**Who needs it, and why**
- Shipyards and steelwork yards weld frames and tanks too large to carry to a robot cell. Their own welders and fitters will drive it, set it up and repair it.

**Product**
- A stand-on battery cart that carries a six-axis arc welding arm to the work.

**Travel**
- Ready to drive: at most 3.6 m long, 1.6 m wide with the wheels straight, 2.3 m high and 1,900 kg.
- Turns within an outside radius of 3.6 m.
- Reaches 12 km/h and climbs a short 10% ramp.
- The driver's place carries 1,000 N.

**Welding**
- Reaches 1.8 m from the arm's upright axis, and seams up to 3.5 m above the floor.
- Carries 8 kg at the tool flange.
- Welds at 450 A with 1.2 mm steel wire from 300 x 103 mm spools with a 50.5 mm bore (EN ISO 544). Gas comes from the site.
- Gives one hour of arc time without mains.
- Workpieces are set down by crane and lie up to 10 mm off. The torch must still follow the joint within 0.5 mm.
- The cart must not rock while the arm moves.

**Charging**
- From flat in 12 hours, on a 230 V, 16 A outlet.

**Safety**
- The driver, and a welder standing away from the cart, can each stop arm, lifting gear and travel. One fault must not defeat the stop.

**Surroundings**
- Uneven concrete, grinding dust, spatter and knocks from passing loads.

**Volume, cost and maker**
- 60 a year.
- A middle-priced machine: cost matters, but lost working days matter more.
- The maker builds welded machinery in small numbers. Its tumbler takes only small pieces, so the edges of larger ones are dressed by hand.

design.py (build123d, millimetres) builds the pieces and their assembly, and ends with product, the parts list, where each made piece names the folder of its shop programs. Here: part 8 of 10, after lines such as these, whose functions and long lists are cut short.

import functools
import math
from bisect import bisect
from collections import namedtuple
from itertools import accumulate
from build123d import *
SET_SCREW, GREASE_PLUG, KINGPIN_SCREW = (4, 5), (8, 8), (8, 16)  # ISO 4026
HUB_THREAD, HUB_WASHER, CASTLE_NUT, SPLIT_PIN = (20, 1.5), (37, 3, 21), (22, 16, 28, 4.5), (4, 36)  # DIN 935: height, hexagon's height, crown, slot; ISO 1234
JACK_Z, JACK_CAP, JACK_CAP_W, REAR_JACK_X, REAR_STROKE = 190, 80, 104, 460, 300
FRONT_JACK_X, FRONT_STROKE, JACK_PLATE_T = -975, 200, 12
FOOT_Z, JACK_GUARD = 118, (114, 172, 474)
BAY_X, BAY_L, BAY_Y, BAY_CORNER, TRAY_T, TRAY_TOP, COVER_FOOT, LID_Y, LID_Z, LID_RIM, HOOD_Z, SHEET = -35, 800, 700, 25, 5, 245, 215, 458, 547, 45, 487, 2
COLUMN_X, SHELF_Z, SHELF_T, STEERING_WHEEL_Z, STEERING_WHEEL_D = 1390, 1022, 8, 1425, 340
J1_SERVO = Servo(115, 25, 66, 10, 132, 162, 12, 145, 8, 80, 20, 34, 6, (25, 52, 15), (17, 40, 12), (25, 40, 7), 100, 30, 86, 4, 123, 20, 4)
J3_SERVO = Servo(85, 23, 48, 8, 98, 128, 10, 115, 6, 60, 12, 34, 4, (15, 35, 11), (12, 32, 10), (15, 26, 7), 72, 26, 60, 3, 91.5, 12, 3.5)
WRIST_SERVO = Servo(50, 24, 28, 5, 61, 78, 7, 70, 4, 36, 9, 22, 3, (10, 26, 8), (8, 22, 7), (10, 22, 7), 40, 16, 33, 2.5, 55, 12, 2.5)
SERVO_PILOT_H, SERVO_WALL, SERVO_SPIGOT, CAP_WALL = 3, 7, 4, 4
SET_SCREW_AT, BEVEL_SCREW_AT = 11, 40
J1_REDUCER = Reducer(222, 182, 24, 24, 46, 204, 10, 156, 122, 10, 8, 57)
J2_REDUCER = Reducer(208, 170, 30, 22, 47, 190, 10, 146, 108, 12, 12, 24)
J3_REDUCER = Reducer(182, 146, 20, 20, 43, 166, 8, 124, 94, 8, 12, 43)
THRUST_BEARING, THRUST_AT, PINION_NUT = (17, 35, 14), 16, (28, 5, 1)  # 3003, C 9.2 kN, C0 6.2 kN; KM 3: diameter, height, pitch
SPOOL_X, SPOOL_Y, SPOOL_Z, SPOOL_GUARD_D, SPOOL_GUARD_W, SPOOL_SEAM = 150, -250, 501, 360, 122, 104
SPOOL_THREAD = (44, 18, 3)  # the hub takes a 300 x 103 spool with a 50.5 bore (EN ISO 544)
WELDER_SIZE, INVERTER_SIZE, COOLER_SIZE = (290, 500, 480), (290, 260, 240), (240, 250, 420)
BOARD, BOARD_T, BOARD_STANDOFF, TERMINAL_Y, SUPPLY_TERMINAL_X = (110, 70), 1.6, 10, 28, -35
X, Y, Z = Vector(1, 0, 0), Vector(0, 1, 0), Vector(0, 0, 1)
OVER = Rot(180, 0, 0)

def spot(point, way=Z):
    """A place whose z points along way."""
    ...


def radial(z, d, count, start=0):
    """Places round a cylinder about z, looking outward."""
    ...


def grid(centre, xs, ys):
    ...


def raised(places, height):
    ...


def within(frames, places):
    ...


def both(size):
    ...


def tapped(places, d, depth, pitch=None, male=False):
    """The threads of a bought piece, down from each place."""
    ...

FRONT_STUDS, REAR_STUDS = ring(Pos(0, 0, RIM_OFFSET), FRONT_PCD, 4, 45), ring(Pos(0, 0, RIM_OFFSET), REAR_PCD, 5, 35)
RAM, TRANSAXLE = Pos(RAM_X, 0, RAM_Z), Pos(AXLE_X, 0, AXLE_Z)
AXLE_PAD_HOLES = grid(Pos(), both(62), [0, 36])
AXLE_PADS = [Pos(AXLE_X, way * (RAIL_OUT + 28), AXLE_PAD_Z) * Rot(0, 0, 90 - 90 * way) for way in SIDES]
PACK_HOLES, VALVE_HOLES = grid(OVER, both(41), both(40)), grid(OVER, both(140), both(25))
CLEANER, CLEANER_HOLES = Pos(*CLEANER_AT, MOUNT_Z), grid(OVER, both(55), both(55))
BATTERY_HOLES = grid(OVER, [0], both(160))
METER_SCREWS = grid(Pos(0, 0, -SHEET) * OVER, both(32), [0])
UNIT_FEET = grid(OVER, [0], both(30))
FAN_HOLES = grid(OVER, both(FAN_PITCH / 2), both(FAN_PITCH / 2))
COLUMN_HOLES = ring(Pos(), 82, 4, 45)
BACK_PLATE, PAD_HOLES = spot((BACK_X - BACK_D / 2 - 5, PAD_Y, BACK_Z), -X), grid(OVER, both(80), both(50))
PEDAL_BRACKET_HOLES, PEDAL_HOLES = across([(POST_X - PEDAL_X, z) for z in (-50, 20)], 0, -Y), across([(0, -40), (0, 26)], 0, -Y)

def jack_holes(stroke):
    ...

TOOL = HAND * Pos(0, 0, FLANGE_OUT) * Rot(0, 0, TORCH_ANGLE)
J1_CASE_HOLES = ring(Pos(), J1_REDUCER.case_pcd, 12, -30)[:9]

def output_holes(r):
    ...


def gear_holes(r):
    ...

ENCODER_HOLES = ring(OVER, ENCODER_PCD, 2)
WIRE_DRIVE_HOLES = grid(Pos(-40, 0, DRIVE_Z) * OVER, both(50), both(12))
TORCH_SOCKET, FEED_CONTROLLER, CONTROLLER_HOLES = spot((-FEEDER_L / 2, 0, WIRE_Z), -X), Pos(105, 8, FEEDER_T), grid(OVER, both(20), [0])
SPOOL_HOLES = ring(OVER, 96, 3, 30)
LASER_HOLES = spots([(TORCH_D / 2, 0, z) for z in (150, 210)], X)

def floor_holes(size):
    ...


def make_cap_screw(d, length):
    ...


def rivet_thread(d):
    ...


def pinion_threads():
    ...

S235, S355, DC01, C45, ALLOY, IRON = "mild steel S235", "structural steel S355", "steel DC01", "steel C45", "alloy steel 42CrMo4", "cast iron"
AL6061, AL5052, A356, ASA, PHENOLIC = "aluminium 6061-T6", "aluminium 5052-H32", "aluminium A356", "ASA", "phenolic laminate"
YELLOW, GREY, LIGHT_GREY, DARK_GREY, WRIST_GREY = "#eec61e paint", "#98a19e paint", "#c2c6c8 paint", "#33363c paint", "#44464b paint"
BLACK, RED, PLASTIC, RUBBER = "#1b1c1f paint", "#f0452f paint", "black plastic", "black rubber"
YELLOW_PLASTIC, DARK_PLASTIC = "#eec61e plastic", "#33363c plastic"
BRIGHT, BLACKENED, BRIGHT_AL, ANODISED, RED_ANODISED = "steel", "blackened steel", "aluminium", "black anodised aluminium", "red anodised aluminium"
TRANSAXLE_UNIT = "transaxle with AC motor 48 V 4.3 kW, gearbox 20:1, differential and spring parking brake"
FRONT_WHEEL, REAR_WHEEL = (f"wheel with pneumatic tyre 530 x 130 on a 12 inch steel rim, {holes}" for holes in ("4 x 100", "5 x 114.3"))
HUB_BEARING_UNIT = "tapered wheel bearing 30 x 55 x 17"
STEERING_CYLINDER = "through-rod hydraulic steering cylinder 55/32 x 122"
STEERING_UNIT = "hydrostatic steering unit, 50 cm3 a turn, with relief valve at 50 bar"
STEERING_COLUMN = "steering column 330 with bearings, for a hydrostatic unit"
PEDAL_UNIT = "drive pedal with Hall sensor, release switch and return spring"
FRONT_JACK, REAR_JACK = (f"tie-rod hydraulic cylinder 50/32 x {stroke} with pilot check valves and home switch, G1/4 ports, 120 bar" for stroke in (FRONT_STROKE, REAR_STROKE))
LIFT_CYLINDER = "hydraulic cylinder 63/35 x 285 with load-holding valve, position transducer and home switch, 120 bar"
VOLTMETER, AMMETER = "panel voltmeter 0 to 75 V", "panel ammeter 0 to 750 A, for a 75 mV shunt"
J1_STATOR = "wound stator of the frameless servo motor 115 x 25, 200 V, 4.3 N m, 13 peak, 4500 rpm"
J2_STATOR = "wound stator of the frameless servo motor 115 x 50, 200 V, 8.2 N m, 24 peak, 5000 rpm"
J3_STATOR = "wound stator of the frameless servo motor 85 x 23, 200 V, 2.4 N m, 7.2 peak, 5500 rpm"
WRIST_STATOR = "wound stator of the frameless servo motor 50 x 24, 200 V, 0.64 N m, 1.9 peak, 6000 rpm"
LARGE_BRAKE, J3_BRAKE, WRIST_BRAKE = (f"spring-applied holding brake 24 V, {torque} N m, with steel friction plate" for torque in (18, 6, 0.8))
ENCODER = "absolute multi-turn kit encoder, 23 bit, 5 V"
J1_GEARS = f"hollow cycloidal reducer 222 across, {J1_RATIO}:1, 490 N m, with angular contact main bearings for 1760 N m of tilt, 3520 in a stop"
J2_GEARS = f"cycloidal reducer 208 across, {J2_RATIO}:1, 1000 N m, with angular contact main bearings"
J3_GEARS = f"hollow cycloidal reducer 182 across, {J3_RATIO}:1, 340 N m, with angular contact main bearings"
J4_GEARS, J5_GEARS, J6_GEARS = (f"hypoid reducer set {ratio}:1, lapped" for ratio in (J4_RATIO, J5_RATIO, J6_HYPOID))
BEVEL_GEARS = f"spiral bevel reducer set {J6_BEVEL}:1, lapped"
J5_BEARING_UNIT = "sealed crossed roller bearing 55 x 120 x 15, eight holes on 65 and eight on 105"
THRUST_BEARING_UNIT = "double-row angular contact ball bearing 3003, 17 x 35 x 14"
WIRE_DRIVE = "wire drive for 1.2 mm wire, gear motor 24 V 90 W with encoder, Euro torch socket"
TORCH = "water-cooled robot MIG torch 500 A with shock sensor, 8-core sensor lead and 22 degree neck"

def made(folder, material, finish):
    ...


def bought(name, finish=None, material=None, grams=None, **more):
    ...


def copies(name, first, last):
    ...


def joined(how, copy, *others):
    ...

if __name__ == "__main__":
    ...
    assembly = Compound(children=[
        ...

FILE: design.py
        *(raised(within(TOOL, LASER_HOLES), 30) * make_cap_screw(5, 35)),  # Seam finder screw
    ])

    product = {
        "name": "Mobile arc welding robot on a stand-on cart",
        "yearly": 60,
        "pieces": {
            "Frame rail": made("frame_rail", S355, GREY),
            "Cross beam": made("cross_beam", S355, GREY),
            "Outrigger": made("outrigger", S355, GREY),
            "Belly plate": made("belly_plate", S235, GREY),
            "Nose plate": made("nose_plate", S355, GREY),
            "Axle beam": made("axle_beam", S355, GREY),
            "Kingpin lug": made("kingpin_lug", S355, GREY),
            "Axle pad": made("axle_pad", S355, GREY),
            "Eye lug": made("eye_lug", S355, GREY),
            "Jack plate": made("jack_plate", S355, GREY),
            "Bulkhead": made("bulkhead", S355, GREY),
            "Deck": made("deck", S235, GREY),
            "Deck gusset": made("deck_gusset", S355, GREY),
            "Tray floor": made("tray_floor", S235, GREY),
            "Tray wall": made("tray_wall", S235, GREY),
            "Left post": made("left_post", S235, GREY),
            "Right post": made("right_post", S235, GREY),
            "Steering shelf": made("steering_shelf", S355, GREY),
            "Grab handle": made("grab_handle", S235, GREY),
            "Back guard": made("back_guard", S235, YELLOW),
            "Hand rail": made("hand_rail", S235, YELLOW),
            "Back hoop": made("back_hoop", S235, YELLOW),
            "Back elbow": bought("butt-weld elbow 51 x 2.5, 90 degrees, short radius", YELLOW, S235, 240),
            "Back plate": made("back_plate", S235, YELLOW),
            "Strut lug": made("strut_lug", S235, YELLOW),
            "Deck grommet": bought("rubber grommet for a 100 mm hole in 6 mm plate", RUBBER, "rubber EPDM", 38),
            "Pedal lead grommet": bought("rubber grommet for a 20 mm hole in 6 mm plate", RUBBER, "rubber EPDM", 2),
            "Rail grommet": bought("rubber edge trim for 12 mm plate, 290 long", RUBBER, "rubber EPDM", 22),
            "Hose grommet": bought("rubber grommet for a 50 mm hole in 8 mm plate", RUBBER, "rubber EPDM", 14),
            "Platform magnet": bought("deep pot magnet 32 x 40 with M8 thread, 160 N", "zinc steel", "steel", 230, threads=tapped([OVER], 8, 12)),
            "Bolt 8x16": bought("ISO4017 M8x16"),
            "Earth stud": bought("weld stud M6 with earthing collar", BRIGHT, S235, 8, threads=tapped([Pos(0, 0, 15)], 6, 10, male=True)),
            "Lock nut 6": bought("ISO7040 M6"),
            "Welder": bought("pulsed MIG welding power source 500 A, 12 to 45 V, 400 V three-phase, with fan 600 m3/h", "#c8372d paint", "steel", 52000, threads=tapped(floor_holes(WELDER_SIZE), 8, 14)),
            "Inverter": bought("three-phase inverter 48 V to 400 V and 200 V, 25 kW, with fused outputs (35 A, 16 A), insulation monitor and fan 400 m3/h", "#3a3f45 paint", "steel", 42000, threads=tapped(floor_holes(INVERTER_SIZE), 8, 14)),
            "Torch cooler": bought("torch water cooler 24 V 260 W with 9 l tank, pump and fan", "#30343a paint", "steel", 24000, threads=tapped(floor_holes(COOLER_SIZE), 8, 14)),
            "Transaxle": bought(TRANSAXLE_UNIT, BLACK, "cast iron", 78000, threads=tapped(within(within(TRANSAXLE.inverse(), AXLE_PADS), AXLE_PAD_HOLES), 12, 26)),
            "Half shaft": bought(TRANSAXLE_UNIT, "blackened steel", "steel", 9000, threads=tapped(REAR_STUDS, 12, 22)),
            "Axle bolt": bought("ISO4017 M12x35"),
            "Steering cylinder": bought(STEERING_CYLINDER, BLACK, "steel", 6500),
            "Steering rod": bought(STEERING_CYLINDER, "chrome", "steel", 4300),
            "Cap screw 8x20": bought("ISO4762 M8x20"),
            "Knuckle": made("knuckle", S355, GREY),
            "Spindle": made("spindle", ALLOY, BRIGHT),
            "Steering arm": made("steering_arm", S355, GREY),
            "Kingpin bush": bought("sintered bronze flanged bush 20 x 24 x 20", "bronze", "bronze", 25),
            "Kingpin": made("kingpin", ALLOY, BLACKENED),
            "Kingpin screw": bought("ISO4026 M8x16"),
            "Circlip 16": bought("retaining clip DIN 471 for a 16 mm shaft", BLACKENED, "spring steel", 0.7, flexible=True),
            "Circlip 20": bought("retaining clip DIN 471 for a 20 mm shaft", BLACKENED, "spring steel", 1.3, flexible=True),
            "Circlip 25": bought("retaining clip DIN 471 for a 25 mm shaft", BLACKENED, "spring steel", 1.9, flexible=True),
            "Wheel hub": made("wheel_hub", C45, BLACKENED),
            "Hub bearing cone": bought(HUB_BEARING_UNIT, "steel", "steel", 115),
            "Hub bearing cup": bought(HUB_BEARING_UNIT, "steel", "steel", 55),
            "Hub seal": bought("shaft seal 40 x 55 x 7, NBR", RUBBER, "rubber NBR", 12),
            "Hub washer": bought("ISO7089 M20"),
            "Hub nut": bought("castle nut DIN 935 M20 x 1.5", "zinc steel", "steel", 65, threads=tapped([Pos(0, 0, CASTLE_NUT[0])], HUB_THREAD[0], CASTLE_NUT[0], HUB_THREAD[1])),
            "Split pin": bought("opened split pin ISO1234 4 x 36, zinc-plated steel", "zinc steel", "mild steel", 3.8, set=True),
            "Hub cap": bought("snap-on hub cap for a 60 mm nose", "#8d9092 plastic", "polypropylene", 14),
            "Tie link": bought("adjustable track rod M14, 280 to 305 long, with bushed 16 mm eyes and lock nuts", "zinc steel", "steel", 560),
            "Tie pin": made("tie_pin", ALLOY, BLACKENED),
            "Pin shim 16": bought("shim ring 16 x 22 x 0.5, steel, DIN 988", "steel", "steel", 0.7),
            "Pin shim 25": bought("shim ring 25 x 35 x 0.5, steel, DIN 988", "steel", "steel", 1.8),
            "Jack foot": made("jack_foot", S355, YELLOW),
            "Jack guard": made("jack_guard", DC01, YELLOW),
            "Front jack": bought(FRONT_JACK, BLACK, "steel", 7400, threads=tapped(jack_holes(FRONT_STROKE), 10, 16)),
            "Front jack rod": bought(FRONT_JACK, "chrome", "steel", 2300, threads=tapped([Pos(0, 0, FOOT_Z - JACK_Z + 32) * OVER], 10, 22)),
            "Bolt 10x25": bought("ISO4017 M10x25"),
            "Jack foot screw": bought("ISO4762 M10x35"),
            "Rear jack": bought(REAR_JACK, BLACK, "steel", 8100, threads=tapped(jack_holes(REAR_STROKE), 10, 16)),
            "Rear jack rod": bought(REAR_JACK, "chrome", "steel", 2900, threads=tapped([Pos(0, 0, FOOT_Z - JACK_Z + 32) * OVER], 10, 22)),
            "Button screw 5x10": bought("ISO7380 M5x10"),
            "Power pack": bought("hydraulic power pack 48 V 2 kW, 5 l/min at 120 bar, 5 l tank, start relay, relief and priority valves", "#2c3036 paint", "steel", 23000, threads=tapped(PACK_HOLES, 10, 18)),
            "Valve block": bought("hydraulic manifold 24 V with four 4/3 solenoid valves, a proportional 4/3 valve and an unloading valve", "zinc steel", "steel", 16000, threads=tapped(VALVE_HOLES, 8, 16)),
            "Lift cylinder": bought(LIFT_CYLINDER, BLACK, "steel", 7200),
            "Lift rod": bought(LIFT_CYLINDER, "chrome", "steel", 4600),
            "Cylinder pin": made("cylinder_pin", ALLOY, BLACKENED),
            "Pivot tube": made("pivot_tube", S355, GREY),
            "Nose tube": made("nose_tube", S355, GREY),
            "Link bar": made("link_bar", S355, GREY),
            "Boom side": made("boom_side", S355, GREY),
            "Boom top": made("boom_top", S355, GREY),
            "Boom bottom": made("boom_bottom", S355, GREY),
            "Boom cross beam": made("boom_cross_beam", S355, GREY),
            "Lift bush": bought("PTFE-lined dry flanged bush 40 x 44 x 30", "bronze", "bronze", 80),
            "Pin shim 40": bought("shim ring 40 x 50 x 0.5, steel, DIN 988", "steel", "steel", 2.8),
            "Frame pin": made("frame_pin", ALLOY, BLACKENED),
            "Nose pin": made("nose_pin", ALLOY, BLACKENED),
            "Pin keeper": bought("axle holder DIN 15058 25 x 6", "zinc steel", "steel", 85),
            "Keeper screw": bought("ISO4017 M10x16"),
            "Cable guide": made("cable_guide", DC01, RED),
            "Work clamp magnet": bought("switched magnet earth clamp 600 A", "#2b2c30 paint", "steel", 1100),
            "Hatch cover": made("hatch_cover", DC01, GREY),
            "Pedestal plate": made("pedestal_plate", S355, GREY),
            "Pedestal cheek": made("pedestal_cheek", S355, GREY),
            "Pedestal web": made("pedestal_web", S355, GREY),
            "Torch cleaner": bought("torch cleaning station 24 V with reamer, wire cutter and oil sprayer", YELLOW, "aluminium", 9500, threads=tapped(CLEANER_HOLES, 8, 14)),
            "Button screw 5x8": bought("ISO7380 M5x8"),
            "Torch cleaner bolt": bought("ISO4017 M8x35"),
            "Battery": bought("lithium iron phosphate battery 48 V 120 Ah, 15 cells in series, with 125 A fuse, protection board, thermistor and remote on/off input", "#23262b plastic", "steel", 63000, threads=tapped(BATTERY_HOLES, 8, 14)),
            "Bay hood": made("bay_hood", DC01, GREY),
            "Bay cover": made("bay_cover", DC01, YELLOW),
            "Lid rim": made("lid_rim", DC01, YELLOW),
            "Left bay lid": made("left_bay_lid", DC01, YELLOW),
            "Right bay lid": made("right_bay_lid", DC01, YELLOW),
            "Meter case": made("meter_case", DC01, LIGHT_GREY),
            "Meter panel": made("meter_panel", DC01, LIGHT_GREY),
            "Main contactor": bought("DC contactor 48 V 800 A, coil 48 V", PLASTIC, "plastic", 1400, threads=tapped(UNIT_FEET, 5, 10)),
            "Main fuse": bought("fuse holder 80 V with a 710 A main fuse, and a 6 A control fuse with its own terminal", PLASTIC, "plastic", 300, threads=tapped(UNIT_FEET, 5, 10)),
            "Shunt": bought("shunt 750 A 75 mV on its base, with 1 A fuses in its sense terminals", "brass", "brass", 450, threads=tapped(UNIT_FEET, 5, 10)),

            "Voltmeter": bought(VOLTMETER, "#4a4450 plastic", "plastic", 90, threads=tapped(raised(METER_SCREWS, -SHEET), 3, 7)),
            "Voltmeter dial": bought(VOLTMETER, "#dfe8ea plastic", "plastic", 4),
            "Ammeter": bought(AMMETER, "#4a4450 plastic", "plastic", 90, threads=tapped(raised(METER_SCREWS, -SHEET), 3, 7)),
            "Ammeter dial": bought(AMMETER, "#dfe8ea plastic", "plastic", 4),
            "Red lamp": bought("pilot lamp 22 mm, red, 48 V", "#d0303c plastic", "plastic", 25, threads=tapped([Pos()], 22, 16, 1.5, True)),
            "Green lamp": bought("pilot lamp 22 mm, green, 48 V", "#2a9a72 plastic", "plastic", 25, threads=tapped([Pos()], 22, 16, 1.5, True)),
            "Main switch": bought("two-pole main selector switch 22 mm, 48 V 6 A", PLASTIC, "plastic", 60, threads=tapped([Pos()], 22, 16, 1.5, True)),
            "Panel nut": bought("panel nut M22 x 1.5", PLASTIC, "plastic", 3, threads=tapped([Pos(0, 0, 5)], 22, 5, 1.5)),
            "Meter box grommet": bought("rubber grommet for an 80 mm hole", RUBBER, "rubber EPDM", 20),
            "Tapping screw": bought("TAPPING 4.8x13"),
            "Button screw 6x12": bought("ISO7380 M6x12"),
            "Cap screw 3x6": bought("ISO4762 M3x6"),
            "Cabinet left side": made("cabinet_left_side", DC01, YELLOW),
            "Cabinet right side": made("cabinet_right_side", DC01, YELLOW),
            "Cabinet front": made("cabinet_front", DC01, YELLOW),
            "Cabinet rear": made("cabinet_rear", DC01, YELLOW),
            "Cabinet foot": made("cabinet_foot", S235, YELLOW),
            "Cabinet bar": made("cabinet_bar", S235, YELLOW),
            "Panel bar": made("panel_bar", S235, YELLOW),
            "Mounting panel": made("mounting_panel", AL5052, BRIGHT_AL),
            "Nameplate": made("nameplate", AL5052, "#9c9fa5 paint"),
            "Hood": made("hood", DC01, YELLOW),
            "Hood end": made("hood_end", DC01, YELLOW),
            "Lock nut 4": bought("ISO10511 M4"),
            "Mains inlet": bought("panel inlet IEC 60309, 230 V 16 A, with cap", "#2a5fb4 plastic", "plastic", 130),
            "Gas inlet": bought("bulkhead quick coupling for shielding gas, M22, with non-return valve", "brass", "brass", 120, threads=tapped([Pos()], 22, 16, 1.5, True)),
            "Cabinet fan": bought("fan 225 x 80, 24 V 55 W, 900 m3/h", PLASTIC, "aluminium", 1500, threads=tapped(FAN_HOLES, 5, 12)),
            "Cabinet inlet grommet": bought("rubber grommet for a 100 mm hole", RUBBER, "rubber EPDM", 30),
            "Cabinet outlet grommet": bought("rubber grommet for a 60 mm hole", RUBBER, "rubber EPDM", 12),
            "Board standoff": bought("brass board pillar M3, 10 long, with a 6 mm stud", "brass", "brass", 2, threads=tapped([Pos()], 3, 6) + tapped([Pos(0, 0, -BOARD_STANDOFF)], 3, 6, male=True)),
            "Stop board": made("stop_board", "FR4", "green"),
            "Brake board": made("brake_board", "FR4", "green"),
            "Nameplate screw": bought("ISO7380 M4x10"),
            "Button screw 5x12": bought("ISO7380 M5x12"),
            "Fan filter": bought("filter grille 230 x 230 with G3 dust mat", PLASTIC, "plastic", 300),
            "Intake filter": bought("filter grille 230 x 230 with G3 dust mat and 204 mm duct", PLASTIC, "plastic", 340),
            "Cap screw 4x16": bought("ISO4762 M4x16"),
            "Servo amplifier": bought("AC servo amplifier 200 V, 15 A, 45 A peak, with safe torque off, brake chopper and plugs for a common DC link", "#d9dadb plastic", "aluminium", 2300),
            "Processor": bought("robot motion controller 24 V 40 W with EtherCAT and I/O", "#d9c22a plastic", "aluminium", 2400),
            "Converter": bought("DC converter 48 V to 24 V 40 A", "aluminium", "aluminium", 1300),
            "Distributor": bought("fused distributor 24 V 60 A, seven two-pole ways with blade fuses: 10, 10, 15, 1, 4, 2 and 7.5 A", PLASTIC, "plastic", 260),
            "Braking resistor": bought("braking resistor 20 ohm 400 W with thermal switch", "aluminium", "aluminium", 900),
            "Traction controller": bought("AC traction controller 48 V 350 A", "#26282c plastic", "aluminium", 4100),
            "Charger": bought("battery charger 230 V to 48 V 70 A, 93% efficient, held to 16 A of mains, with drive-off contact", "aluminium", "aluminium", 6500),
            "Contactor": bought("safety contactor 800 A DC with fuse holder, coil 24 V, with mirror contact", "#6d7278 plastic", "aluminium", 900),
            "Fuse block": bought("fuse block 80 V, two ways: 80 A and 25 A", PLASTIC, "aluminium", 250),
            "Mains breaker": bought("weatherproof residual current breaker 230 V 16 A, 30 mA, with rear cable entry", "#d9dadb plastic", "aluminium", 260),
            "Radio receiver": bought("radio receiver 24 V for the remote, with two force-guided stop contacts and bus", "#d9c22a plastic", "aluminium", 300),
            "Interlock relay": bought("safety relay module 24 V, twelve inputs, three safety outputs and two signal outputs", "#d9c22a plastic", "aluminium", 300),
            "Negative bar": bought("insulated bus bar 800 A with six studs", "copper", "copper", 620),
            "Earth bar": bought("earth bar with six studs", "brass", "brass", 260),
            "Cap screw 5x10": bought("ISO4762 M5x10"),
            "Beacon": bought("flashing beacon 24 V 3 W, red, M22 stud", "#e02a22 plastic", "plastic", 220, threads=tapped([Pos()], 22, 16, 1.5, True)),
            "Radio remote": bought("radio remote control with stop button and magnetic foot", "#f5e04a plastic", "plastic", 450),
            "Remote magnet": bought("MAGNET 30x5"),
            "Steering unit": bought(STEERING_UNIT, "#1f7fd0 paint", "cast iron", 5400, threads=tapped(COLUMN_HOLES, 10, 18)),
            "Steering spool": bought(STEERING_UNIT, "steel", "steel", 290),
            "Steering column": bought(STEERING_COLUMN, BLACK, "steel", 1600),
            "Column shaft": bought(STEERING_COLUMN, "steel", "steel", 1100, threads=tapped([Pos(0, 0, STEERING_WHEEL_Z - SHELF_Z - 22)], 12, 17, male=True)),
            "Steering wheel": bought("steering wheel 340, three spokes, 14 mm square hub", PLASTIC, "plastic", 1250),
            "Steering wheel nut": bought("ISO7040 M12"),
            "Column screw": bought("ISO4762 M10x30"),
            "Stop button": bought("two-channel mushroom stop button for a 22 mm hole, latching", "#d8231c plastic", "plastic", 70, threads=tapped([Pos()], 22, 16, 1.5, True)),
            "Drive switch": bought("selector switch 22 mm: forward, off, reverse", PLASTIC, "plastic", 60, threads=tapped([Pos()], 22, 16, 1.5, True)),
            "Mode switch": bought("key selector switch 22 mm: drive, off, weld", PLASTIC, "plastic", 70, threads=tapped([Pos()], 22, 16, 1.5, True)),
            "Presence sensor": bought("ultrasonic presence sensor 24 V for a 22 mm hole, range 0.6 m", PLASTIC, "plastic", 50, threads=tapped([Pos()], 22, 16, 1.5, True)),
            "Platform switch": bought("inductive proximity switch 24 V for a 22 mm hole, range 8 mm", PLASTIC, "plastic", 60, threads=tapped([Pos()], 22, 16, 1.5, True)),
            "Post plug": bought("ribbed tube plug for 60 x 60 x 4", "#8d9492 plastic", "plastic", 22),
            "Back pad": bought("backrest pad 260 x 160, PU on a steel insert", "#d8b52c plastic", "polyurethane", 900, threads=tapped(PAD_HOLES, 6, 12)),
            "Rivet nut 8": bought("blind rivet nut M8, flat head, sheet 3-5.5, steel", "zinc steel", "steel", 7.3, threads=rivet_thread(8)),
            "Guard strut": made("guard_strut", S235, BLACK),
            "Platform bracket": made("platform_bracket", S355, YELLOW),
            "Tread": made("tread", S235, "#585d68 paint"),
            "Platform pin": made("platform_pin", C45, BLACKENED),
            "Pin cap": made("pin_cap", AL6061, RED),
            "Pin washer": bought("thick washer 9 x 30 x 8", "zinc steel", "steel", 40),
            "Pedal bracket": made("pedal_bracket", S235, YELLOW),
            "Pedal housing": bought(PEDAL_UNIT, PLASTIC, "plastic", 330, threads=tapped(PEDAL_HOLES, 6, 12)),
            "Pedal": bought(PEDAL_UNIT, PLASTIC, "plastic", 140),
            "Bolt 8x30": bought("ISO4017 M8x30"),
            "Mudguard stay": made("mudguard_stay", S235, BLACK),
            "Front mudguard": made("front_mudguard", DC01, YELLOW),
            "Front mudguard lip": made("front_mudguard_lip", DC01, YELLOW),
            "Mudguard screw": bought("ISO7380 M8x10"),
            "Front rim": bought(FRONT_WHEEL, "#121316 paint", "steel", 6200),
            "Front tyre": bought(FRONT_WHEEL, "#343333 rubber", "rubber", 7400),
            "Wheel bolt": bought("ISO4017 M12x20"),
            "Rear mudguard": made("rear_mudguard", DC01, YELLOW),
            "Rear mudguard lip": made("rear_mudguard_lip", DC01, YELLOW),
            "Rear rim": bought(REAR_WHEEL, "#121316 paint", "steel", 6200),
            "Rear tyre": bought(REAR_WHEEL, "#343333 rubber", "rubber", 7400),
            "Arm base": made("arm_base", IRON, DARK_GREY),
            "Turret": made("turret", A356, YELLOW),
            "Lower arm": made("lower_arm", A356, YELLOW),
            "Elbow": made("elbow", A356, YELLOW),
            "Forearm head": made("forearm_head", A356, YELLOW),
            "Base cover": made("base_cover", ASA, DARK_PLASTIC),
            "J2 cover": made("j2_cover", ASA, YELLOW_PLASTIC),
            "J3 cover": made("j3_cover", ASA, YELLOW_PLASTIC),
            "J4 cover": made("j4_cover", ASA, PLASTIC),
            "J1 cable tube": made("j1_cable_tube", AL6061, ANODISED),
            "J3 cable tube": made("j3_cable_tube", AL6061, ANODISED),
            "J1 tube seal": bought("shaft seal 55 x 70 x 8, NBR", RUBBER, "rubber NBR", 14),
            "J3 tube seal": bought("shaft seal 40 x 52 x 7, NBR", RUBBER, "rubber NBR", 8),
            "Grease plug": bought("ISO4026 M8x8"),
            "Encoder battery box": bought("battery box with two lithium C cells ER26500, 3.6 V, for the six encoders", PLASTIC, "plastic", 180),
            "Base grommet": bought("rubber grommet for a 56 mm hole", RUBBER, "rubber EPDM", 20),
            "J1 reducer case": bought(J1_GEARS, "blackened steel", "steel", 5600, threads=tapped([at * OVER for at in J1_CASE_HOLES], 10, J1_REDUCER.flange_t)),
            "J1 reducer carrier": bought(J1_GEARS, "steel", "steel", 6900),
            "J1 main bearing": bought(J1_GEARS, "steel", "steel", 700),
            "J1 reducer seal": bought(J1_GEARS, RUBBER, "rubber NBR", 25),
            "J1 reducer input": bought(J1_GEARS, "steel", "steel", 680, threads=tapped(gear_holes(J1_REDUCER), 4, 10)),
            "J1 output screw": bought("ISO4762 M10x75"),
            "J1 centre gear": made("j1_centre_gear", ALLOY, BRIGHT),
            "J1 case screw": bought("ISO4762 M10x80"),
            "J1 servo housing": made("j1_servo_housing", AL6061, ANODISED),
            "J1 servo shaft": made("j1_servo_shaft", C45, BRIGHT),
            "J1 stator": bought(J1_STATOR, "steel", "steel", 1150),
            "J1 windings": bought(J1_STATOR, "copper", "copper", 750),
            "J1 magnet rotor": bought("magnet rotor of the frameless servo motor 115 x 25", "nickel", "steel", 480),
            "Large servo shield": made("large_servo_shield", AL6061, ANODISED),
            "Large servo cap": made("large_servo_cap", AL6061, RED_ANODISED),
            "Large brake": bought(LARGE_BRAKE, "zinc steel", "steel", 1235, threads=tapped(raised(ENCODER_HOLES, J1_SERVO.brake_t), 2.5, 6)),
            "Large brake disc": bought(LARGE_BRAKE, "blackened steel", "steel", 130),
            "Large servo shim": bought("shim ring 28 x 40 x 0.5, steel, DIN 988", "steel", "steel", 2.5),
            "Large servo seal": bought("shaft seal 25 x 40 x 7, NBR", RUBBER, "rubber NBR", 8),
            "Encoder": bought(ENCODER, PLASTIC, "plastic", 18),
            "Encoder disc": bought(ENCODER, "aluminium", "aluminium", 4),
            "Large motor socket": bought("angled hybrid motor socket 30 A with keyed plug: power, brake and encoder", "nickel", "zinc", 120, threads=tapped([Pos(0, 0, CAP_WALL)], J1_SERVO.socket, CAP_WALL, 1, True)),
            "Angled motor socket": bought("angled hybrid motor socket 12 A with keyed plug: power, brake and encoder", "nickel", "zinc", 40, threads=tapped([Pos(0, 0, CAP_WALL)], WRIST_SERVO.socket, CAP_WALL, 1, True)),
            "Straight motor socket": bought("straight hybrid motor socket 12 A with keyed plug: power, brake and encoder", "nickel", "zinc", 40, threads=tapped([Pos(0, 0, CAP_WALL)], WRIST_SERVO.socket, CAP_WALL, 1, True)),
            "Large servo front bearing inner ring": bought("BEARING 6205"),
            "Large servo front bearing outer ring": bought("BEARING 6205"),
            "Large servo rear bearing inner ring": bought("BEARING 6203"),
            "Large servo rear bearing outer ring": bought("BEARING 6203"),
            "Key 5": bought("parallel key DIN 6885 A 5 x 5 x 14", "steel", "steel", 2.6),
            "Large brake screw": bought("ISO4762 M4x35"),
            "Encoder screw": bought("ISO4762 M2.5x12"),
            "Cap screw 4x25": bought("ISO4762 M4x25"),
            "Key 6": bought("parallel key DIN 6885 A 6 x 6 x 20", "steel", "steel", 5.3),
            "J1 pinion": made("j1_pinion", ALLOY, BRIGHT),
            "Set screw": bought("ISO4026 M4x5"),
            "J1 stop bolt": bought("ISO4762 M10x16"),
            "J2 reducer case": bought(J2_GEARS, "blackened steel", "steel", 5000),
            "J2 reducer carrier": bought(J2_GEARS, "steel", "steel", 6000, threads=tapped(raised(output_holes(J2_REDUCER), J2_REDUCER.above), J2_REDUCER.out_screw, 2 * J2_REDUCER.out_screw + 4)),
            "J2 main bearing": bought(J2_GEARS, "steel", "steel", 650),
            "J2 reducer seal": bought(J2_GEARS, RUBBER, "rubber NBR", 25),
            "J2 reducer input": bought(J2_GEARS, "steel", "steel", 700, threads=tapped([spot((0, J2_REDUCER.bore / 2 + 6, SET_SCREW_AT), Y)], SET_SCREW[0], 8)),
            "J2 case screw": bought("ISO4762 M10x40"),
            "J2 servo housing": made("j2_servo_housing", AL6061, ANODISED),
            "J2 servo shaft": made("j2_servo_shaft", C45, BRIGHT),
            "J2 stator": bought(J2_STATOR, "steel", "steel", 2300),
            "J2 windings": bought(J2_STATOR, "copper", "copper", 1050),
            "J2 magnet rotor": bought("magnet rotor of the frameless servo motor 115 x 50", "nickel", "steel", 960),
            "J2 servo screw": bought("ISO4762 M8x25"),
            "Cap screw 5x14": bought("ISO4762 M5x14"),
            "J2 output screw": bought("ISO4762 M12x45"),
            "J2 hub cover": made("j2_hub_cover", AL5052, YELLOW),
            "J3 hub cover": made("j3_hub_cover", AL5052, YELLOW),
            "Core plug": bought("ribbed blanking plug for a 56 mm hole", PLASTIC, "plastic", 14),
            "J3 grommet": bought("rubber grommet for a 40 mm hole", RUBBER, "rubber EPDM", 7),
            "Harness clip": bought("cushioned pipe clip DIN 3016, 20 x 15", RUBBER, "steel", 12),
            "Lock nut 5": bought("ISO7040 M5"),
            "J3 reducer case": bought(J3_GEARS, "blackened steel", "steel", 3300),
            "J3 reducer carrier": bought(J3_GEARS, "steel", "steel", 3900, threads=tapped(raised(output_holes(J3_REDUCER), J3_REDUCER.above), J3_REDUCER.out_screw, 2 * J3_REDUCER.out_screw + 4)),
            "J3 main bearing": bought(J3_GEARS, "steel", "steel", 430),
            "J3 reducer seal": bought(J3_GEARS, RUBBER, "rubber NBR", 25),
            "J3 reducer input": bought(J3_GEARS, "steel", "steel", 420, threads=tapped(gear_holes(J3_REDUCER), 4, 10)),
            "J3 centre gear": made("j3_centre_gear", ALLOY, BRIGHT),
            "J3 case screw": bought("ISO4762 M8x35"),
            "J3 servo housing": made("j3_servo_housing", AL6061, ANODISED),
            "J3 servo shaft": made("j3_servo_shaft", C45, BRIGHT),
            "J3 stator": bought(J3_STATOR, "steel", "steel", 590),
            "J3 windings": bought(J3_STATOR, "copper", "copper", 330),
            "J3 magnet rotor": bought("magnet rotor of the frameless servo motor 85 x 23", "nickel", "steel", 230),
            "J3 servo shield": made("j3_servo_shield", AL6061, ANODISED),
            "J3 servo cap": made("j3_servo_cap", AL6061, RED_ANODISED),
            "J3 brake": bought(J3_BRAKE, "zinc steel", "steel", 562, threads=tapped(raised(ENCODER_HOLES, J3_SERVO.brake_t), 2.5, 6)),
            "J3 brake disc": bought(J3_BRAKE, "blackened steel", "steel", 60),
            "J3 servo shim": bought("shim ring 22 x 32 x 0.5, steel, DIN 988", "steel", "steel", 1.7),
            "J3 servo seal": bought("shaft seal 15 x 26 x 7, NBR", RUBBER, "rubber NBR", 5),
            "J3 servo front bearing inner ring": bought("BEARING 6202"),
            "J3 servo front bearing outer ring": bought("BEARING 6202"),
            "J3 servo rear bearing inner ring": bought("BEARING 6201"),
            "J3 servo rear bearing outer ring": bought("BEARING 6201"),
            "Key 4": bought("parallel key DIN 6885 A 4 x 4 x 10", "steel", "steel", 1.2),
            "J3 brake screw": bought("ISO4762 M3x30"),
            "J3 servo tie screw": bought("ISO4762 M3x20"),
            "J3 pinion": made("j3_pinion", ALLOY, BRIGHT),
            "J3 servo screw": bought("ISO4762 M6x18"),
            "J4 shaft": made("j4_shaft", C45, BRIGHT),
            "J4 lid": made("j4_lid", AL6061, YELLOW),
            "J4 hypoid wheel": bought(J4_GEARS, "steel", "steel", 2300),
            "J4 front bearing inner ring": bought("thin-section ball bearing 110 x 126 x 8", "steel", "steel", 45),
            "J4 front bearing outer ring": bought("thin-section ball bearing 110 x 126 x 8", "steel", "steel", 101),
            "J4 rear bearing inner ring": bought("thin-section ball bearing 6814, 70 x 90 x 10", "steel", "steel", 46),
            "J4 rear bearing outer ring": bought("thin-section ball bearing 6814, 70 x 90 x 10", "steel", "steel", 109),
            "J4 front seal": bought("shaft seal 110 x 126 x 8, NBR", RUBBER, "rubber NBR", 32),
            "J4 rear seal": bought("shaft seal 70 x 85 x 8, NBR", RUBBER, "rubber NBR", 18),
            "J4 wheel screw": bought("ISO4762 M5x20"),
            "J4 shim": bought("bearing housing shim 82 x 90 x 0.5", "steel", "steel", 4),
            "J4 lid screw": bought("ISO4762 M5x18"),
            "Wrist servo housing": made("wrist_servo_housing", AL6061, ANODISED),
            "Wrist servo shaft": made("wrist_servo_shaft", C45, BRIGHT),
            "Wrist stator": bought(WRIST_STATOR, "steel", "steel", 210),
            "Wrist windings": bought(WRIST_STATOR, "copper", "copper", 90),
            "Wrist magnet rotor": bought("magnet rotor of the frameless servo motor 50 x 24", "nickel", "steel", 70),
            "Wrist servo shield": made("wrist_servo_shield", AL6061, ANODISED),
            "Wrist servo cap": made("wrist_servo_cap", AL6061, RED_ANODISED),
            "Wrist brake": bought(WRIST_BRAKE, "zinc steel", "steel", 112, threads=tapped(raised(ENCODER_HOLES, WRIST_SERVO.brake_t), 2.5, 6)),
            "Wrist brake disc": bought(WRIST_BRAKE, "blackened steel", "steel", 18),
            "Wrist servo shim": bought("shim ring 15 x 22 x 0.5, steel, DIN 988", "steel", "steel", 0.8),
            "Wrist servo seal": bought("shaft seal 10 x 22 x 7, NBR", RUBBER, "rubber NBR", 3),
            "Wrist servo front bearing inner ring": bought("BEARING 6000"),
            "Wrist servo front bearing outer ring": bought("BEARING 6000"),
            "Wrist servo rear bearing inner ring": bought("BEARING 608"),
            "Wrist servo rear bearing outer ring": bought("BEARING 608"),
            "Key 2": bought("parallel key DIN 6885 A 2 x 2 x 8", "steel", "steel", 0.2),
            "Wrist brake screw": bought("ISO4762 M2.5x20"),
            "Wrist servo tie screw": bought("ISO4762 M2.5x16"),
            "Key 3": bought("parallel key DIN 6885 A 3 x 3 x 10", "steel", "steel", 0.7),
            "J4 hypoid pinion": bought(J4_GEARS, "steel", "steel", 160, threads=pinion_threads()),
            "J4 servo screw": bought("ISO4762 M4x50"),
            "J4 pinion housing": made("j4_pinion_housing", AL6061, ANODISED),
            "Pinion spacer": made("pinion_spacer", C45, BRIGHT),
            "Pinion nut": bought("self-locking bearing nut KM 3, M17 x 1", "steel", "steel", 13, threads=tapped([Pos(0, 0, PINION_NUT[1])], THRUST_BEARING[0], *PINION_NUT[1:])),
            "Pinion shim": bought("bearing housing shim 30 x 35 x 0.5", "steel", "steel", 1),
            "Pinion needle bearing": bought("drawn cup needle bearing HK 1512, 15 x 21 x 12", "steel", "steel", 11),
            "J3 output screw": bought("ISO4762 M8x40"),
            "Hub cover screw": bought("ISO7380 M4x8"),
            "Forearm tube": made("forearm_tube", AL6061, YELLOW),
            "Forearm screw": bought("ISO10642 M6x16"),
            "Wrist case": made("wrist_case", AL6061, WRIST_GREY),
            "Wrist lid": made("wrist_lid", AL6061, WRIST_GREY),
            "Hand housing": made("hand_housing", AL6061, WRIST_GREY),
            "J6 cap": made("j6_cap", AL6061, BRIGHT_AL),
            "J6 shaft": made("j6_shaft", C45, BRIGHT),
            "J5 bearing outer ring": bought(J5_BEARING_UNIT, "steel", "steel", 631),
            "J5 bearing inner ring": bought(J5_BEARING_UNIT, "steel", "steel", 369),
            "J5 hypoid wheel": bought(J5_GEARS, "steel", "steel", 470),
            "J6 hypoid wheel": bought(J6_GEARS, "steel", "steel", 420),
            "Bevel pinion": bought(BEVEL_GEARS, "steel", "steel", 200),
            "Bevel wheel": bought(BEVEL_GEARS, "steel", "steel", 420, threads=tapped(radial(BEVEL_SCREW_AT, 74, 2, 90), SET_SCREW[0], 6)),
            "J6 front seal": bought("shaft seal 74 x 84 x 8, NBR", RUBBER, "rubber NBR", 12),
            "J6 rear seal": bought("shaft seal 60 x 72 x 8, NBR", RUBBER, "rubber NBR", 12),
            "J5 bearing screw": bought("ISO4762 M5x16"),
            "J6 bearing inner ring": bought("crossed roller bearing RA7008, 70 x 86 x 8", "steel", "steel", 29),
            "J6 bearing outer ring": bought("crossed roller bearing RA7008, 70 x 86 x 8", "steel", "steel", 68),
            "J6 cap screw": bought("ISO4762 M3x18"),
            "Idler bearing inner ring": bought("BEARING 6202"),
            "Idler end bearing inner ring": bought("BEARING 6902"),
            "Idler bearing outer ring": bought("BEARING 6202"),
            "Idler end bearing outer ring": bought("BEARING 6902"),
            "Idler spacer": made("idler_spacer", C45, BRIGHT),
            "J5 hypoid pinion": bought(J5_GEARS, "steel", "steel", 160, threads=pinion_threads()),
            "Wrist pinion bearing inner ring": bought(THRUST_BEARING_UNIT, "steel", "steel", 20),
            "Wrist pinion bearing outer ring": bought(THRUST_BEARING_UNIT, "steel", "steel", 35),
            "J6 hypoid pinion": bought(J6_GEARS, "steel", "steel", 160, threads=pinion_threads()),
            "Wrist screw": bought("ISO4762 M5x25"),
            "Wrist lid screw": bought("ISO4762 M4x12"),
            "Arm foot bolt": bought("ISO4762 M16x45"),
            "Base dowel": bought("ISO2338 12x40"),
            "Small dowel": bought("ISO2338 5x12"),
            "Spool bracket": made("spool_bracket", S355, YELLOW),
            "Spool guard": bought("clear back shell for 300 mm wire spools, with wire window", "clear", "polycarbonate", 490),
            "Spool lid": bought("clear lid for 300 mm wire spools", "clear", "polycarbonate", 300),
            "Spool hub": bought("insulating wire spool hub 50 mm with drag brake", "#4d5155 plastic", "PA6-GF30", 420, threads=tapped(raised(SPOOL_HOLES, -2), 6, 12) + tapped([Pos(0, 0, SPOOL_GUARD_W + SPOOL_THREAD[1])], *SPOOL_THREAD, male=True)),
            "Spool nut": bought("hand nut M44 x 3 for a wire spool hub", "#4d5155 plastic", "plastic", 90, threads=tapped([Pos(0, 0, SPOOL_THREAD[1])], *SPOOL_THREAD)),
            "Conduit holder": bought("insulating bulkhead wire guide M22 with ceramic funnel and quick coupling for an 8 mm conduit", PLASTIC, "PA6-GF30", 60, threads=tapped([Pos()], 22, 16, 1.5, True)),
            "Spool screw": bought("ISO7380 M6x20"),
            "Feeder arm": made("feeder_arm", S355, BLACK),
            "Feeder case": made("feeder_case", AL5052, RED),
            "Feeder lid": made("feeder_lid", AL5052, RED),
            "Wire drive": bought(WIRE_DRIVE, "#33363b plastic", "aluminium", 2500, threads=tapped(WIRE_DRIVE_HOLES, 5, 10)),
            "Feed roll": bought(WIRE_DRIVE, "steel", "steel", 120),
            "Gas valve": bought("shielding gas solenoid valve 24 V 4 W", "brass", "brass", 160, threads=tapped(grid(OVER, both(12), [0]), 5, 8)),
            "Feeder knob": bought("thumb screw M5 x 16 with plastic head", PLASTIC, "plastic", 9, threads=tapped([Pos()], 5, 16, male=True)),
            "Rivet nut 5": bought("blind rivet nut M5, flat head, sheet 0.5-3, steel", "zinc steel", "steel", 2, threads=rivet_thread(5)),
            "Feeder grommet": bought("rubber grommet for a 60 mm hole", RUBBER, "rubber EPDM", 13),
            "Drive insulator": made("drive_insulator", PHENOLIC, "#6b4a2b plastic"),
            "Socket bush": bought("insulating rubber grommet for a 50 mm hole", RUBBER, "rubber EPDM", 11),
            "Signal socket": bought("circular panel socket M22 with screw-locked plug, 8 poles, 5 A", "nickel", "brass", 70, threads=tapped([Pos()], 22, 16, 1.5, True)),
            "Feed controller": bought("DC motor speed controller 24 V 10 A with encoder and shock sensor inputs, gas valve output, 2 A sensor supply and bus in and out", PLASTIC, "aluminium", 150, threads=tapped(CONTROLLER_HOLES, 5, 10)),
            "Torch insulator": made("torch_insulator", PHENOLIC, "#2b2c30 plastic"),
            "Insulating sleeve": bought("insulating shoulder sleeve for M4, 6 x 8", PLASTIC, "PA6-GF30", 0.3),
            "Torch body": bought(TORCH, "#2b2c30 plastic", "aluminium", 1700, threads=tapped(LASER_HOLES, 5, 10)),
            "Torch neck": bought(TORCH, "nickel", "brass", 480),
            "Seam finder": bought("laser seam finder 24 V with bus, class 2M, stand-off 225, optics angled 11 degrees", "#3a3c40 paint", "aluminium", 420),
            "Seam finder screw": bought("ISO4762 M5x35"),
        },
        "bodies": {
            "frame": ["Frame rail-1"],
            "left rear wheel": ["Half shaft-1", *copies("Wheel bolt", 9, 13), "Rear rim-1", "Rear tyre-1"],
            "right rear wheel": ["Half shaft-2", *copies("Wheel bolt", 14, 18), "Rear rim-2", "Rear tyre-2"],
            "steering rod": ["Steering rod-1", *copies("Circlip 16", 5, 8), *copies("Tie pin", 3, 4), *copies("Pin shim 16", 5, 8)],
            "left knuckle": ["Knuckle-1", "Spindle-1", "Steering arm-1", *copies("Kingpin bush", 1, 2), *copies("Circlip 16", 1, 2), *copies("Hub bearing cone", 1, 2), "Hub washer-1",
                "Hub nut-1", "Split pin-1", "Tie pin-1", *copies("Pin shim 16", 1, 2)],
            "left front wheel": ["Wheel hub-1", *copies("Hub bearing cup", 1, 2), "Hub seal-1", "Hub cap-1", "Front rim-1", "Front tyre-1", *copies("Wheel bolt", 1, 4)],
            "right knuckle": ["Knuckle-2", "Spindle-2", "Steering arm-2", *copies("Kingpin bush", 3, 4), *copies("Circlip 16", 3, 4), *copies("Hub bearing cone", 3, 4), "Hub washer-2",
                "Hub nut-2", "Split pin-2", "Tie pin-2", *copies("Pin shim 16", 3, 4)],
            "right front wheel": ["Wheel hub-2", *copies("Hub bearing cup", 3, 4), "Hub seal-2", "Hub cap-2", "Front rim-2", "Front tyre-2", *copies("Wheel bolt", 5, 8)],
            "left tie link": ["Tie link-1"],
            "right tie link": ["Tie link-2"],
            "left front jack": ["Jack foot-1", "Front jack rod-1", "Jack foot screw-1"],
            "right front jack": ["Jack foot-2", "Front jack rod-2", "Jack foot screw-2"],
            "left rear jack": ["Jack foot-3", "Jack foot screw-3", "Rear jack rod-1"],
            "right rear jack": ["Jack foot-4", "Jack foot screw-4", "Rear jack rod-2"],
            "cylinder": ["Lift cylinder-1"],
            "lift rod": ["Lift rod-1"],
            "link": ["Pivot tube-1", "Nose tube-1", *copies("Link bar", 1, 2), *copies("Lift bush", 1, 4)],
            "boom": [*copies("Eye lug", 3, 4), *copies("Circlip 25", 3, 4), *copies("Pin shim 25", 3, 4), "Cylinder pin-2", "Pivot tube-2", "Nose tube-2", *copies("Boom side", 1, 2),
                "Boom top-1", "Boom cross beam-1", *copies("Lift bush", 5, 8), *copies("Cable guide", 1, 2), *copies("Button screw 6x12", 11, 14), "Work clamp magnet-1",
                "Boom bottom-1", "Earth stud-4", "Lock nut 6-8"],
            "pedestal": [*copies("Nose pin", 1, 2), *copies("Pin keeper", 3, 4), *copies("Keeper screw", 5, 8), "Hatch cover-1", "Pedestal plate-1", *copies("Pedestal cheek", 1, 2),
                "Pedestal web-1", "Torch cleaner-1", *copies("Button screw 5x8", 1, 4), *copies("Torch cleaner bolt", 1, 4), "Arm base-1", "Base cover-1", "J1 cable tube-1",
                *copies("Grease plug", 1, 2), "Encoder battery box-1", "Base grommet-1", "J1 reducer case-1", *copies("J1 main bearing", 1, 2), "J1 reducer seal-1",
                *copies("J1 case screw", 1, 9), "J1 servo housing-1", "J1 stator-1", "J1 windings-1", "Large servo shield-1", "Large servo cap-1", "Large brake-1", "Large servo shim-1",
                "Large servo seal-1", "Encoder-1", "Large motor socket-1", "Large servo front bearing outer ring-1", "Large servo rear bearing outer ring-1",
                *copies("Large brake screw", 1, 3), *copies("Encoder screw", 1, 2), *copies("Cap screw 4x25", 1, 4), *copies("Cap screw 8x20", 11, 14),
                *copies("Cap screw 5x14", 14, 15), "J1 stop bolt-1", *copies("Arm foot bolt", 1, 4), *copies("Cap screw 5x14", 10, 13),
                *copies("Pin shim 40", 5, 8), "Earth stud-5", "Lock nut 6-9", *copies("Base dowel", 1, 2)],
            "steering wheel": ["Steering spool-1", "Column shaft-1", "Steering wheel-1", "Steering wheel nut-1"],
            "platform": [*copies("Platform bracket", 1, 2), "Tread-1"],
            "pedal": ["Pedal-1"],
            "turret": ["Turret-1", "J2 cover-1", "J1 tube seal-1", *copies("Grease plug", 3, 4), "J1 reducer carrier-1", *copies("J1 output screw", 1, 8), "Large servo shield-2",
                "Large servo cap-2", "Large brake-2", "Large servo shim-2", "Large servo seal-2", "Encoder-2", "Large motor socket-2", "Large servo front bearing outer ring-2",
                "Large servo rear bearing outer ring-2", *copies("Large brake screw", 4, 6), *copies("Encoder screw", 3, 4), *copies("Cap screw 4x25", 5, 8), "J2 reducer case-1",
                *copies("J2 main bearing", 1, 2), "J2 reducer seal-1", *copies("J2 case screw", 1, 12), "J2 servo housing-1", "J2 stator-1", "J2 windings-1", *copies("J2 servo screw", 1, 4),
                *copies("Cap screw 5x14", 1, 4), "Spool bracket-1", "Spool guard-1", "Spool lid-1", "Spool hub-1", "Spool nut-1", "Conduit holder-1", *copies("Spool screw", 1, 3),
                "Panel nut-11", *copies("Cap screw 8x20", 15, 17)],
            "J1 gear": ["J1 reducer input-1", "J1 centre gear-1", *copies("Cap screw 4x16", 5, 10)],
            "J1 rotor": ["J1 servo shaft-1", "J1 magnet rotor-1", "Large brake disc-1", "Encoder disc-1", "Large servo front bearing inner ring-1", "Large servo rear bearing inner ring-1",
                "Key 5-1", "Key 6-1", "J1 pinion-1", "Set screw-1"],
            "lower arm": ["Lower arm-1", "J3 tube seal-1", "J2 reducer carrier-1", *copies("J2 output screw", 1, 12), "J2 hub cover-1", "J3 hub cover-1", *copies("Core plug", 1, 2),
                "J3 grommet-1", "J3 reducer carrier-1", *copies("J3 output screw", 1, 12), *copies("Hub cover screw", 1, 8),
                *copies("Harness clip", 1, 2), *copies("Button screw 5x12", 7, 8), *copies("Lock nut 5", 1, 2)],
            "J2 rotor": ["Large brake disc-2", "Encoder disc-2", "Large servo front bearing inner ring-2", "Large servo rear bearing inner ring-2", "Key 5-2", "Key 6-2", "Set screw-2",
                "J2 reducer input-1", "J2 servo shaft-1", "J2 magnet rotor-1"],
            "elbow": ["Elbow-1", "J3 cover-1", "J4 cover-1", "J3 cable tube-1", *copies("Grease plug", 5, 8), *copies("Encoder", 3, 4), *copies("Angled motor socket", 1, 2),
                *copies("Encoder screw", 5, 8), *copies("Cap screw 5x14", 5, 9), "J3 reducer case-1", *copies("J3 main bearing", 1, 2), "J3 reducer seal-1", *copies("J3 case screw", 1, 8),
                "J3 servo housing-1", "J3 stator-1", "J3 windings-1", "J3 servo shield-1", "J3 servo cap-1", "J3 brake-1", "J3 servo shim-1", "J3 servo seal-1",
                "J3 servo front bearing outer ring-1", "J3 servo rear bearing outer ring-1", *copies("J3 brake screw", 1, 3), *copies("J3 servo tie screw", 1, 4),
                *copies("J3 servo screw", 1, 4), "J4 lid-1", "J4 front bearing outer ring-1", "J4 rear bearing outer ring-1", "J4 front seal-1", "J4 rear seal-1", "J4 shim-1",
                *copies("J4 lid screw", 1, 8), "Wrist servo housing-1", "Wrist stator-1", "Wrist windings-1", "Wrist servo shield-1", "Wrist servo cap-1", "Wrist brake-1",
                "Wrist servo shim-1", "Wrist servo seal-1", "Wrist servo front bearing outer ring-1", "Wrist servo rear bearing outer ring-1", *copies("Wrist brake screw", 1, 3),
                *copies("Wrist servo tie screw", 1, 4), *copies("J4 servo screw", 1, 4), *copies("Cap screw 8x20", 18, 20), "Feeder arm-1", "Feeder case-1", "Feeder lid-1", "Wire drive-1",
                "Gas valve-1", *copies("Feeder knob", 1, 2), *copies("Rivet nut 5", 1, 2), "Feeder grommet-1", *copies("Button screw 5x10", 15, 22), *copies("Button screw 6x12", 15, 18), "J4 pinion housing-1", "Wrist pinion bearing outer ring-3", "Pinion spacer-3", "Pinion shim-3", "Pinion needle bearing-3",
                "Drive insulator-1", *copies("Button screw 5x12", 9, 12), "Socket bush-1", "Feed controller-1", "Signal socket-1", "Panel nut-12"],
            "J3 gear": [*copies("Cap screw 4x16", 11, 16), "J3 reducer input-1", "J3 centre gear-1"],
            "J3 rotor": ["Encoder disc-3", "Set screw-3", "J3 servo shaft-1", "J3 magnet rotor-1", "J3 brake disc-1", "J3 servo front bearing inner ring-1",
                "J3 servo rear bearing inner ring-1", *copies("Key 4", 1, 2), "J3 pinion-1"],
            "forearm": ["Forearm head-1", *copies("Grease plug", 9, 10), *copies("Encoder", 5, 6), *copies("Straight motor socket", 1, 2), *copies("Encoder screw", 9, 12), "J4 shaft-1",
                "J4 hypoid wheel-1", "J4 front bearing inner ring-1", "J4 rear bearing inner ring-1", *copies("J4 wheel screw", 1, 6), *copies("Wrist servo housing", 2, 3),
                *copies("Wrist stator", 2, 3), *copies("Wrist windings", 2, 3), *copies("Wrist servo shield", 2, 3), *copies("Wrist servo cap", 2, 3), *copies("Wrist brake", 2, 3),
                *copies("Wrist servo shim", 2, 3), *copies("Wrist servo seal", 2, 3), *copies("Wrist servo front bearing outer ring", 2, 3),
                *copies("Wrist servo rear bearing outer ring", 2, 3), *copies("Wrist brake screw", 4, 9), *copies("Wrist servo tie screw", 5, 12), *copies("Cap screw 4x16", 17, 24),
                "Forearm tube-1", *copies("Forearm screw", 1, 12), "Wrist case-1", "Wrist lid-1", "J5 bearing outer ring-1", *copies("J5 bearing screw", 1, 8), "Idler end bearing outer ring-1",
                *copies("Wrist pinion bearing outer ring", 1, 2), *copies("Wrist screw", 1, 4), *copies("Wrist lid screw", 1, 4),
                *copies("Pinion spacer", 1, 2), *copies("Pinion shim", 1, 2), *copies("Pinion needle bearing", 1, 2), *copies("Small dowel", 1, 2)],
            "J4 rotor": ["Encoder disc-4", "Set screw-4", "Wrist servo shaft-1", "Wrist magnet rotor-1", "Wrist brake disc-1", "Wrist servo front bearing inner ring-1",
                "Wrist servo rear bearing inner ring-1", "Key 2-1", "Key 3-1", "J4 hypoid pinion-1", "Wrist pinion bearing inner ring-3", "Pinion nut-3"],
            "hand": ["Hand housing-1", "J6 cap-1", "J5 bearing inner ring-1", "J5 hypoid wheel-1", "J6 front seal-1", "J6 rear seal-1", "J6 bearing outer ring-1",
                *copies("J6 cap screw", 1, 6), *copies("Cap screw 4x25", 9, 16), "Idler bearing outer ring-1"],
            "flange": [*copies("Set screw", 5, 6), "J6 shaft-1", "Bevel wheel-1", "J6 bearing inner ring-1", "Torch body-1", "Torch neck-1", "Seam finder-1", *copies("Cap screw 4x25", 17, 22),
                *copies("Seam finder screw", 1, 2), "Torch insulator-1", *copies("Small dowel", 3, 4), *copies("Insulating sleeve", 1, 6)],
            "J6 idler": ["Key 5-3", "J6 hypoid wheel-1", "Bevel pinion-1", "Idler bearing inner ring-1", "Idler end bearing inner ring-1", "Idler spacer-1"],
            "J5 rotor": ["Encoder disc-5", "Set screw-7", "Wrist servo shaft-2", "Wrist magnet rotor-2", "Wrist brake disc-2", "Wrist servo front bearing inner ring-2",
                "Wrist servo rear bearing inner ring-2", "Key 2-2", "Key 3-2", "J5 hypoid pinion-1", "Wrist pinion bearing inner ring-1", "Pinion nut-1"],
            "J6 rotor": ["Encoder disc-6", "Set screw-8", "Wrist servo shaft-3", "Wrist magnet rotor-3", "Wrist brake disc-3", "Wrist servo front bearing inner ring-3",
                "Wrist servo rear bearing inner ring-3", "Key 2-3", "Key 3-3", "Wrist pinion bearing inner ring-2", "J6 hypoid pinion-1", "Pinion nut-2"],
            "feed roll": ["Feed roll-1"],
        },
        # Welds are MAG fillets, and the earth studs are drawn-arc welded. Stators, magnet rotors, encoder discs and cable tubes are bonded with retaining compound.
        # Screws, set screws and grease plugs go in with thread-locker, and the gearboxes' flanges close on anaerobic sealant; neither is listed as a join
        # A356 is heat-treated to T6 before it is machined and 42CrMo4 comes quenched and tempered, which the materials' names leave out
        # Cables are tied to the guides and the feeder's arm; the ties are left out
        "joins": [
            *joined("weld", "Cross beam-1", "Frame rail-1"), *joined("weld", "Cross beam-2", "Frame rail-1"), *joined("weld", "Belly plate-1", "Frame rail-1"),
            *joined("weld", "Nose plate-1", "Frame rail-1"), *joined("weld", "Frame rail-2", *copies("Cross beam", 1, 2), "Belly plate-1", "Nose plate-1"),
            *joined("weld", "Outrigger-1", *copies("Frame rail", 1, 2)), *joined("weld", "Axle beam-1", *copies("Frame rail", 1, 2)), *joined("weld", "Kingpin lug-1", "Axle beam-1"),
            *joined("weld", "Kingpin lug-2", "Axle beam-1"), *joined("weld", "Kingpin lug-3", "Axle beam-1"), *joined("weld", "Kingpin lug-4", "Axle beam-1"),
            *joined("weld", "Axle pad-1", "Frame rail-1"), *joined("weld", "Axle pad-2", "Frame rail-2"), *joined("weld", "Eye lug-1", "Cross beam-2"),
            *joined("weld", "Eye lug-2", "Cross beam-2"), *joined("weld", "Jack plate-1", "Outrigger-1"), *joined("weld", "Jack plate-2", "Outrigger-1"),
            *joined("weld", "Bulkhead-1", *copies("Frame rail", 1, 2)), *joined("weld", "Deck-1", *copies("Frame rail", 1, 2), "Bulkhead-1"),
            *joined("weld", "Deck gusset-1", "Bulkhead-1", "Deck-1"), *joined("weld", "Deck gusset-2", "Bulkhead-1", "Deck-1"), *joined("weld", "Tray floor-1", "Frame rail-1"),
            *joined("weld", "Tray floor-2", "Frame rail-2"), *joined("weld", "Tray wall-1", "Frame rail-1", "Tray floor-1"), *joined("weld", "Tray wall-2", "Frame rail-2", "Tray floor-2"),
            *joined("weld", "Left post-1", "Bulkhead-1"), *joined("weld", "Right post-1", "Bulkhead-1"), *joined("weld", "Steering shelf-1", "Left post-1", "Right post-1"),
            *joined("weld", "Grab handle-1", "Left post-1"), *joined("weld", "Back guard-1", "Right post-1"), *joined("weld", "Hand rail-1", "Right post-1", "Back guard-1"),
            *joined("weld", "Back hoop-1", "Back guard-1"), *joined("weld", "Back elbow-1", "Back guard-1"), *joined("weld", "Back plate-1", "Back guard-1"),
            *joined("weld", "Strut lug-1", "Back guard-1"), *joined("snap", "Deck grommet-1", "Deck-1"), *joined("snap", "Deck grommet-2", "Deck-1"),
            *joined("snap", "Pedal lead grommet-1", "Deck-1"), *joined("snap", "Rail grommet-1", "Frame rail-1"), *joined("snap", "Rail grommet-2", "Frame rail-1"),
            *joined("snap", "Rail grommet-3", "Frame rail-2"), *joined("snap", "Rail grommet-4", "Frame rail-2"), *joined("snap", "Hose grommet-1", "Bulkhead-1"),
            *joined("weld", "Earth stud-1", "Deck-1"), *joined("press", "Spindle-1", "Knuckle-1"), *joined("weld", "Steering arm-1", "Knuckle-1"),
            *joined("press", "Kingpin bush-1", "Knuckle-1"), *joined("press", "Kingpin bush-2", "Knuckle-1"), *joined("snap", "Circlip 20-1", "Kingpin-1"),
            *joined("snap", "Circlip 20-2", "Kingpin-1"), *joined("press", "Hub bearing cup-1", "Wheel hub-1"), *joined("press", "Hub bearing cup-2", "Wheel hub-1"),
            *joined("press", "Hub seal-1", "Wheel hub-1"), *joined("snap", "Hub cap-1", "Wheel hub-1"), *joined("press", "Spindle-2", "Knuckle-2"),
            *joined("weld", "Steering arm-2", "Knuckle-2"), *joined("press", "Kingpin bush-3", "Knuckle-2"), *joined("press", "Kingpin bush-4", "Knuckle-2"),
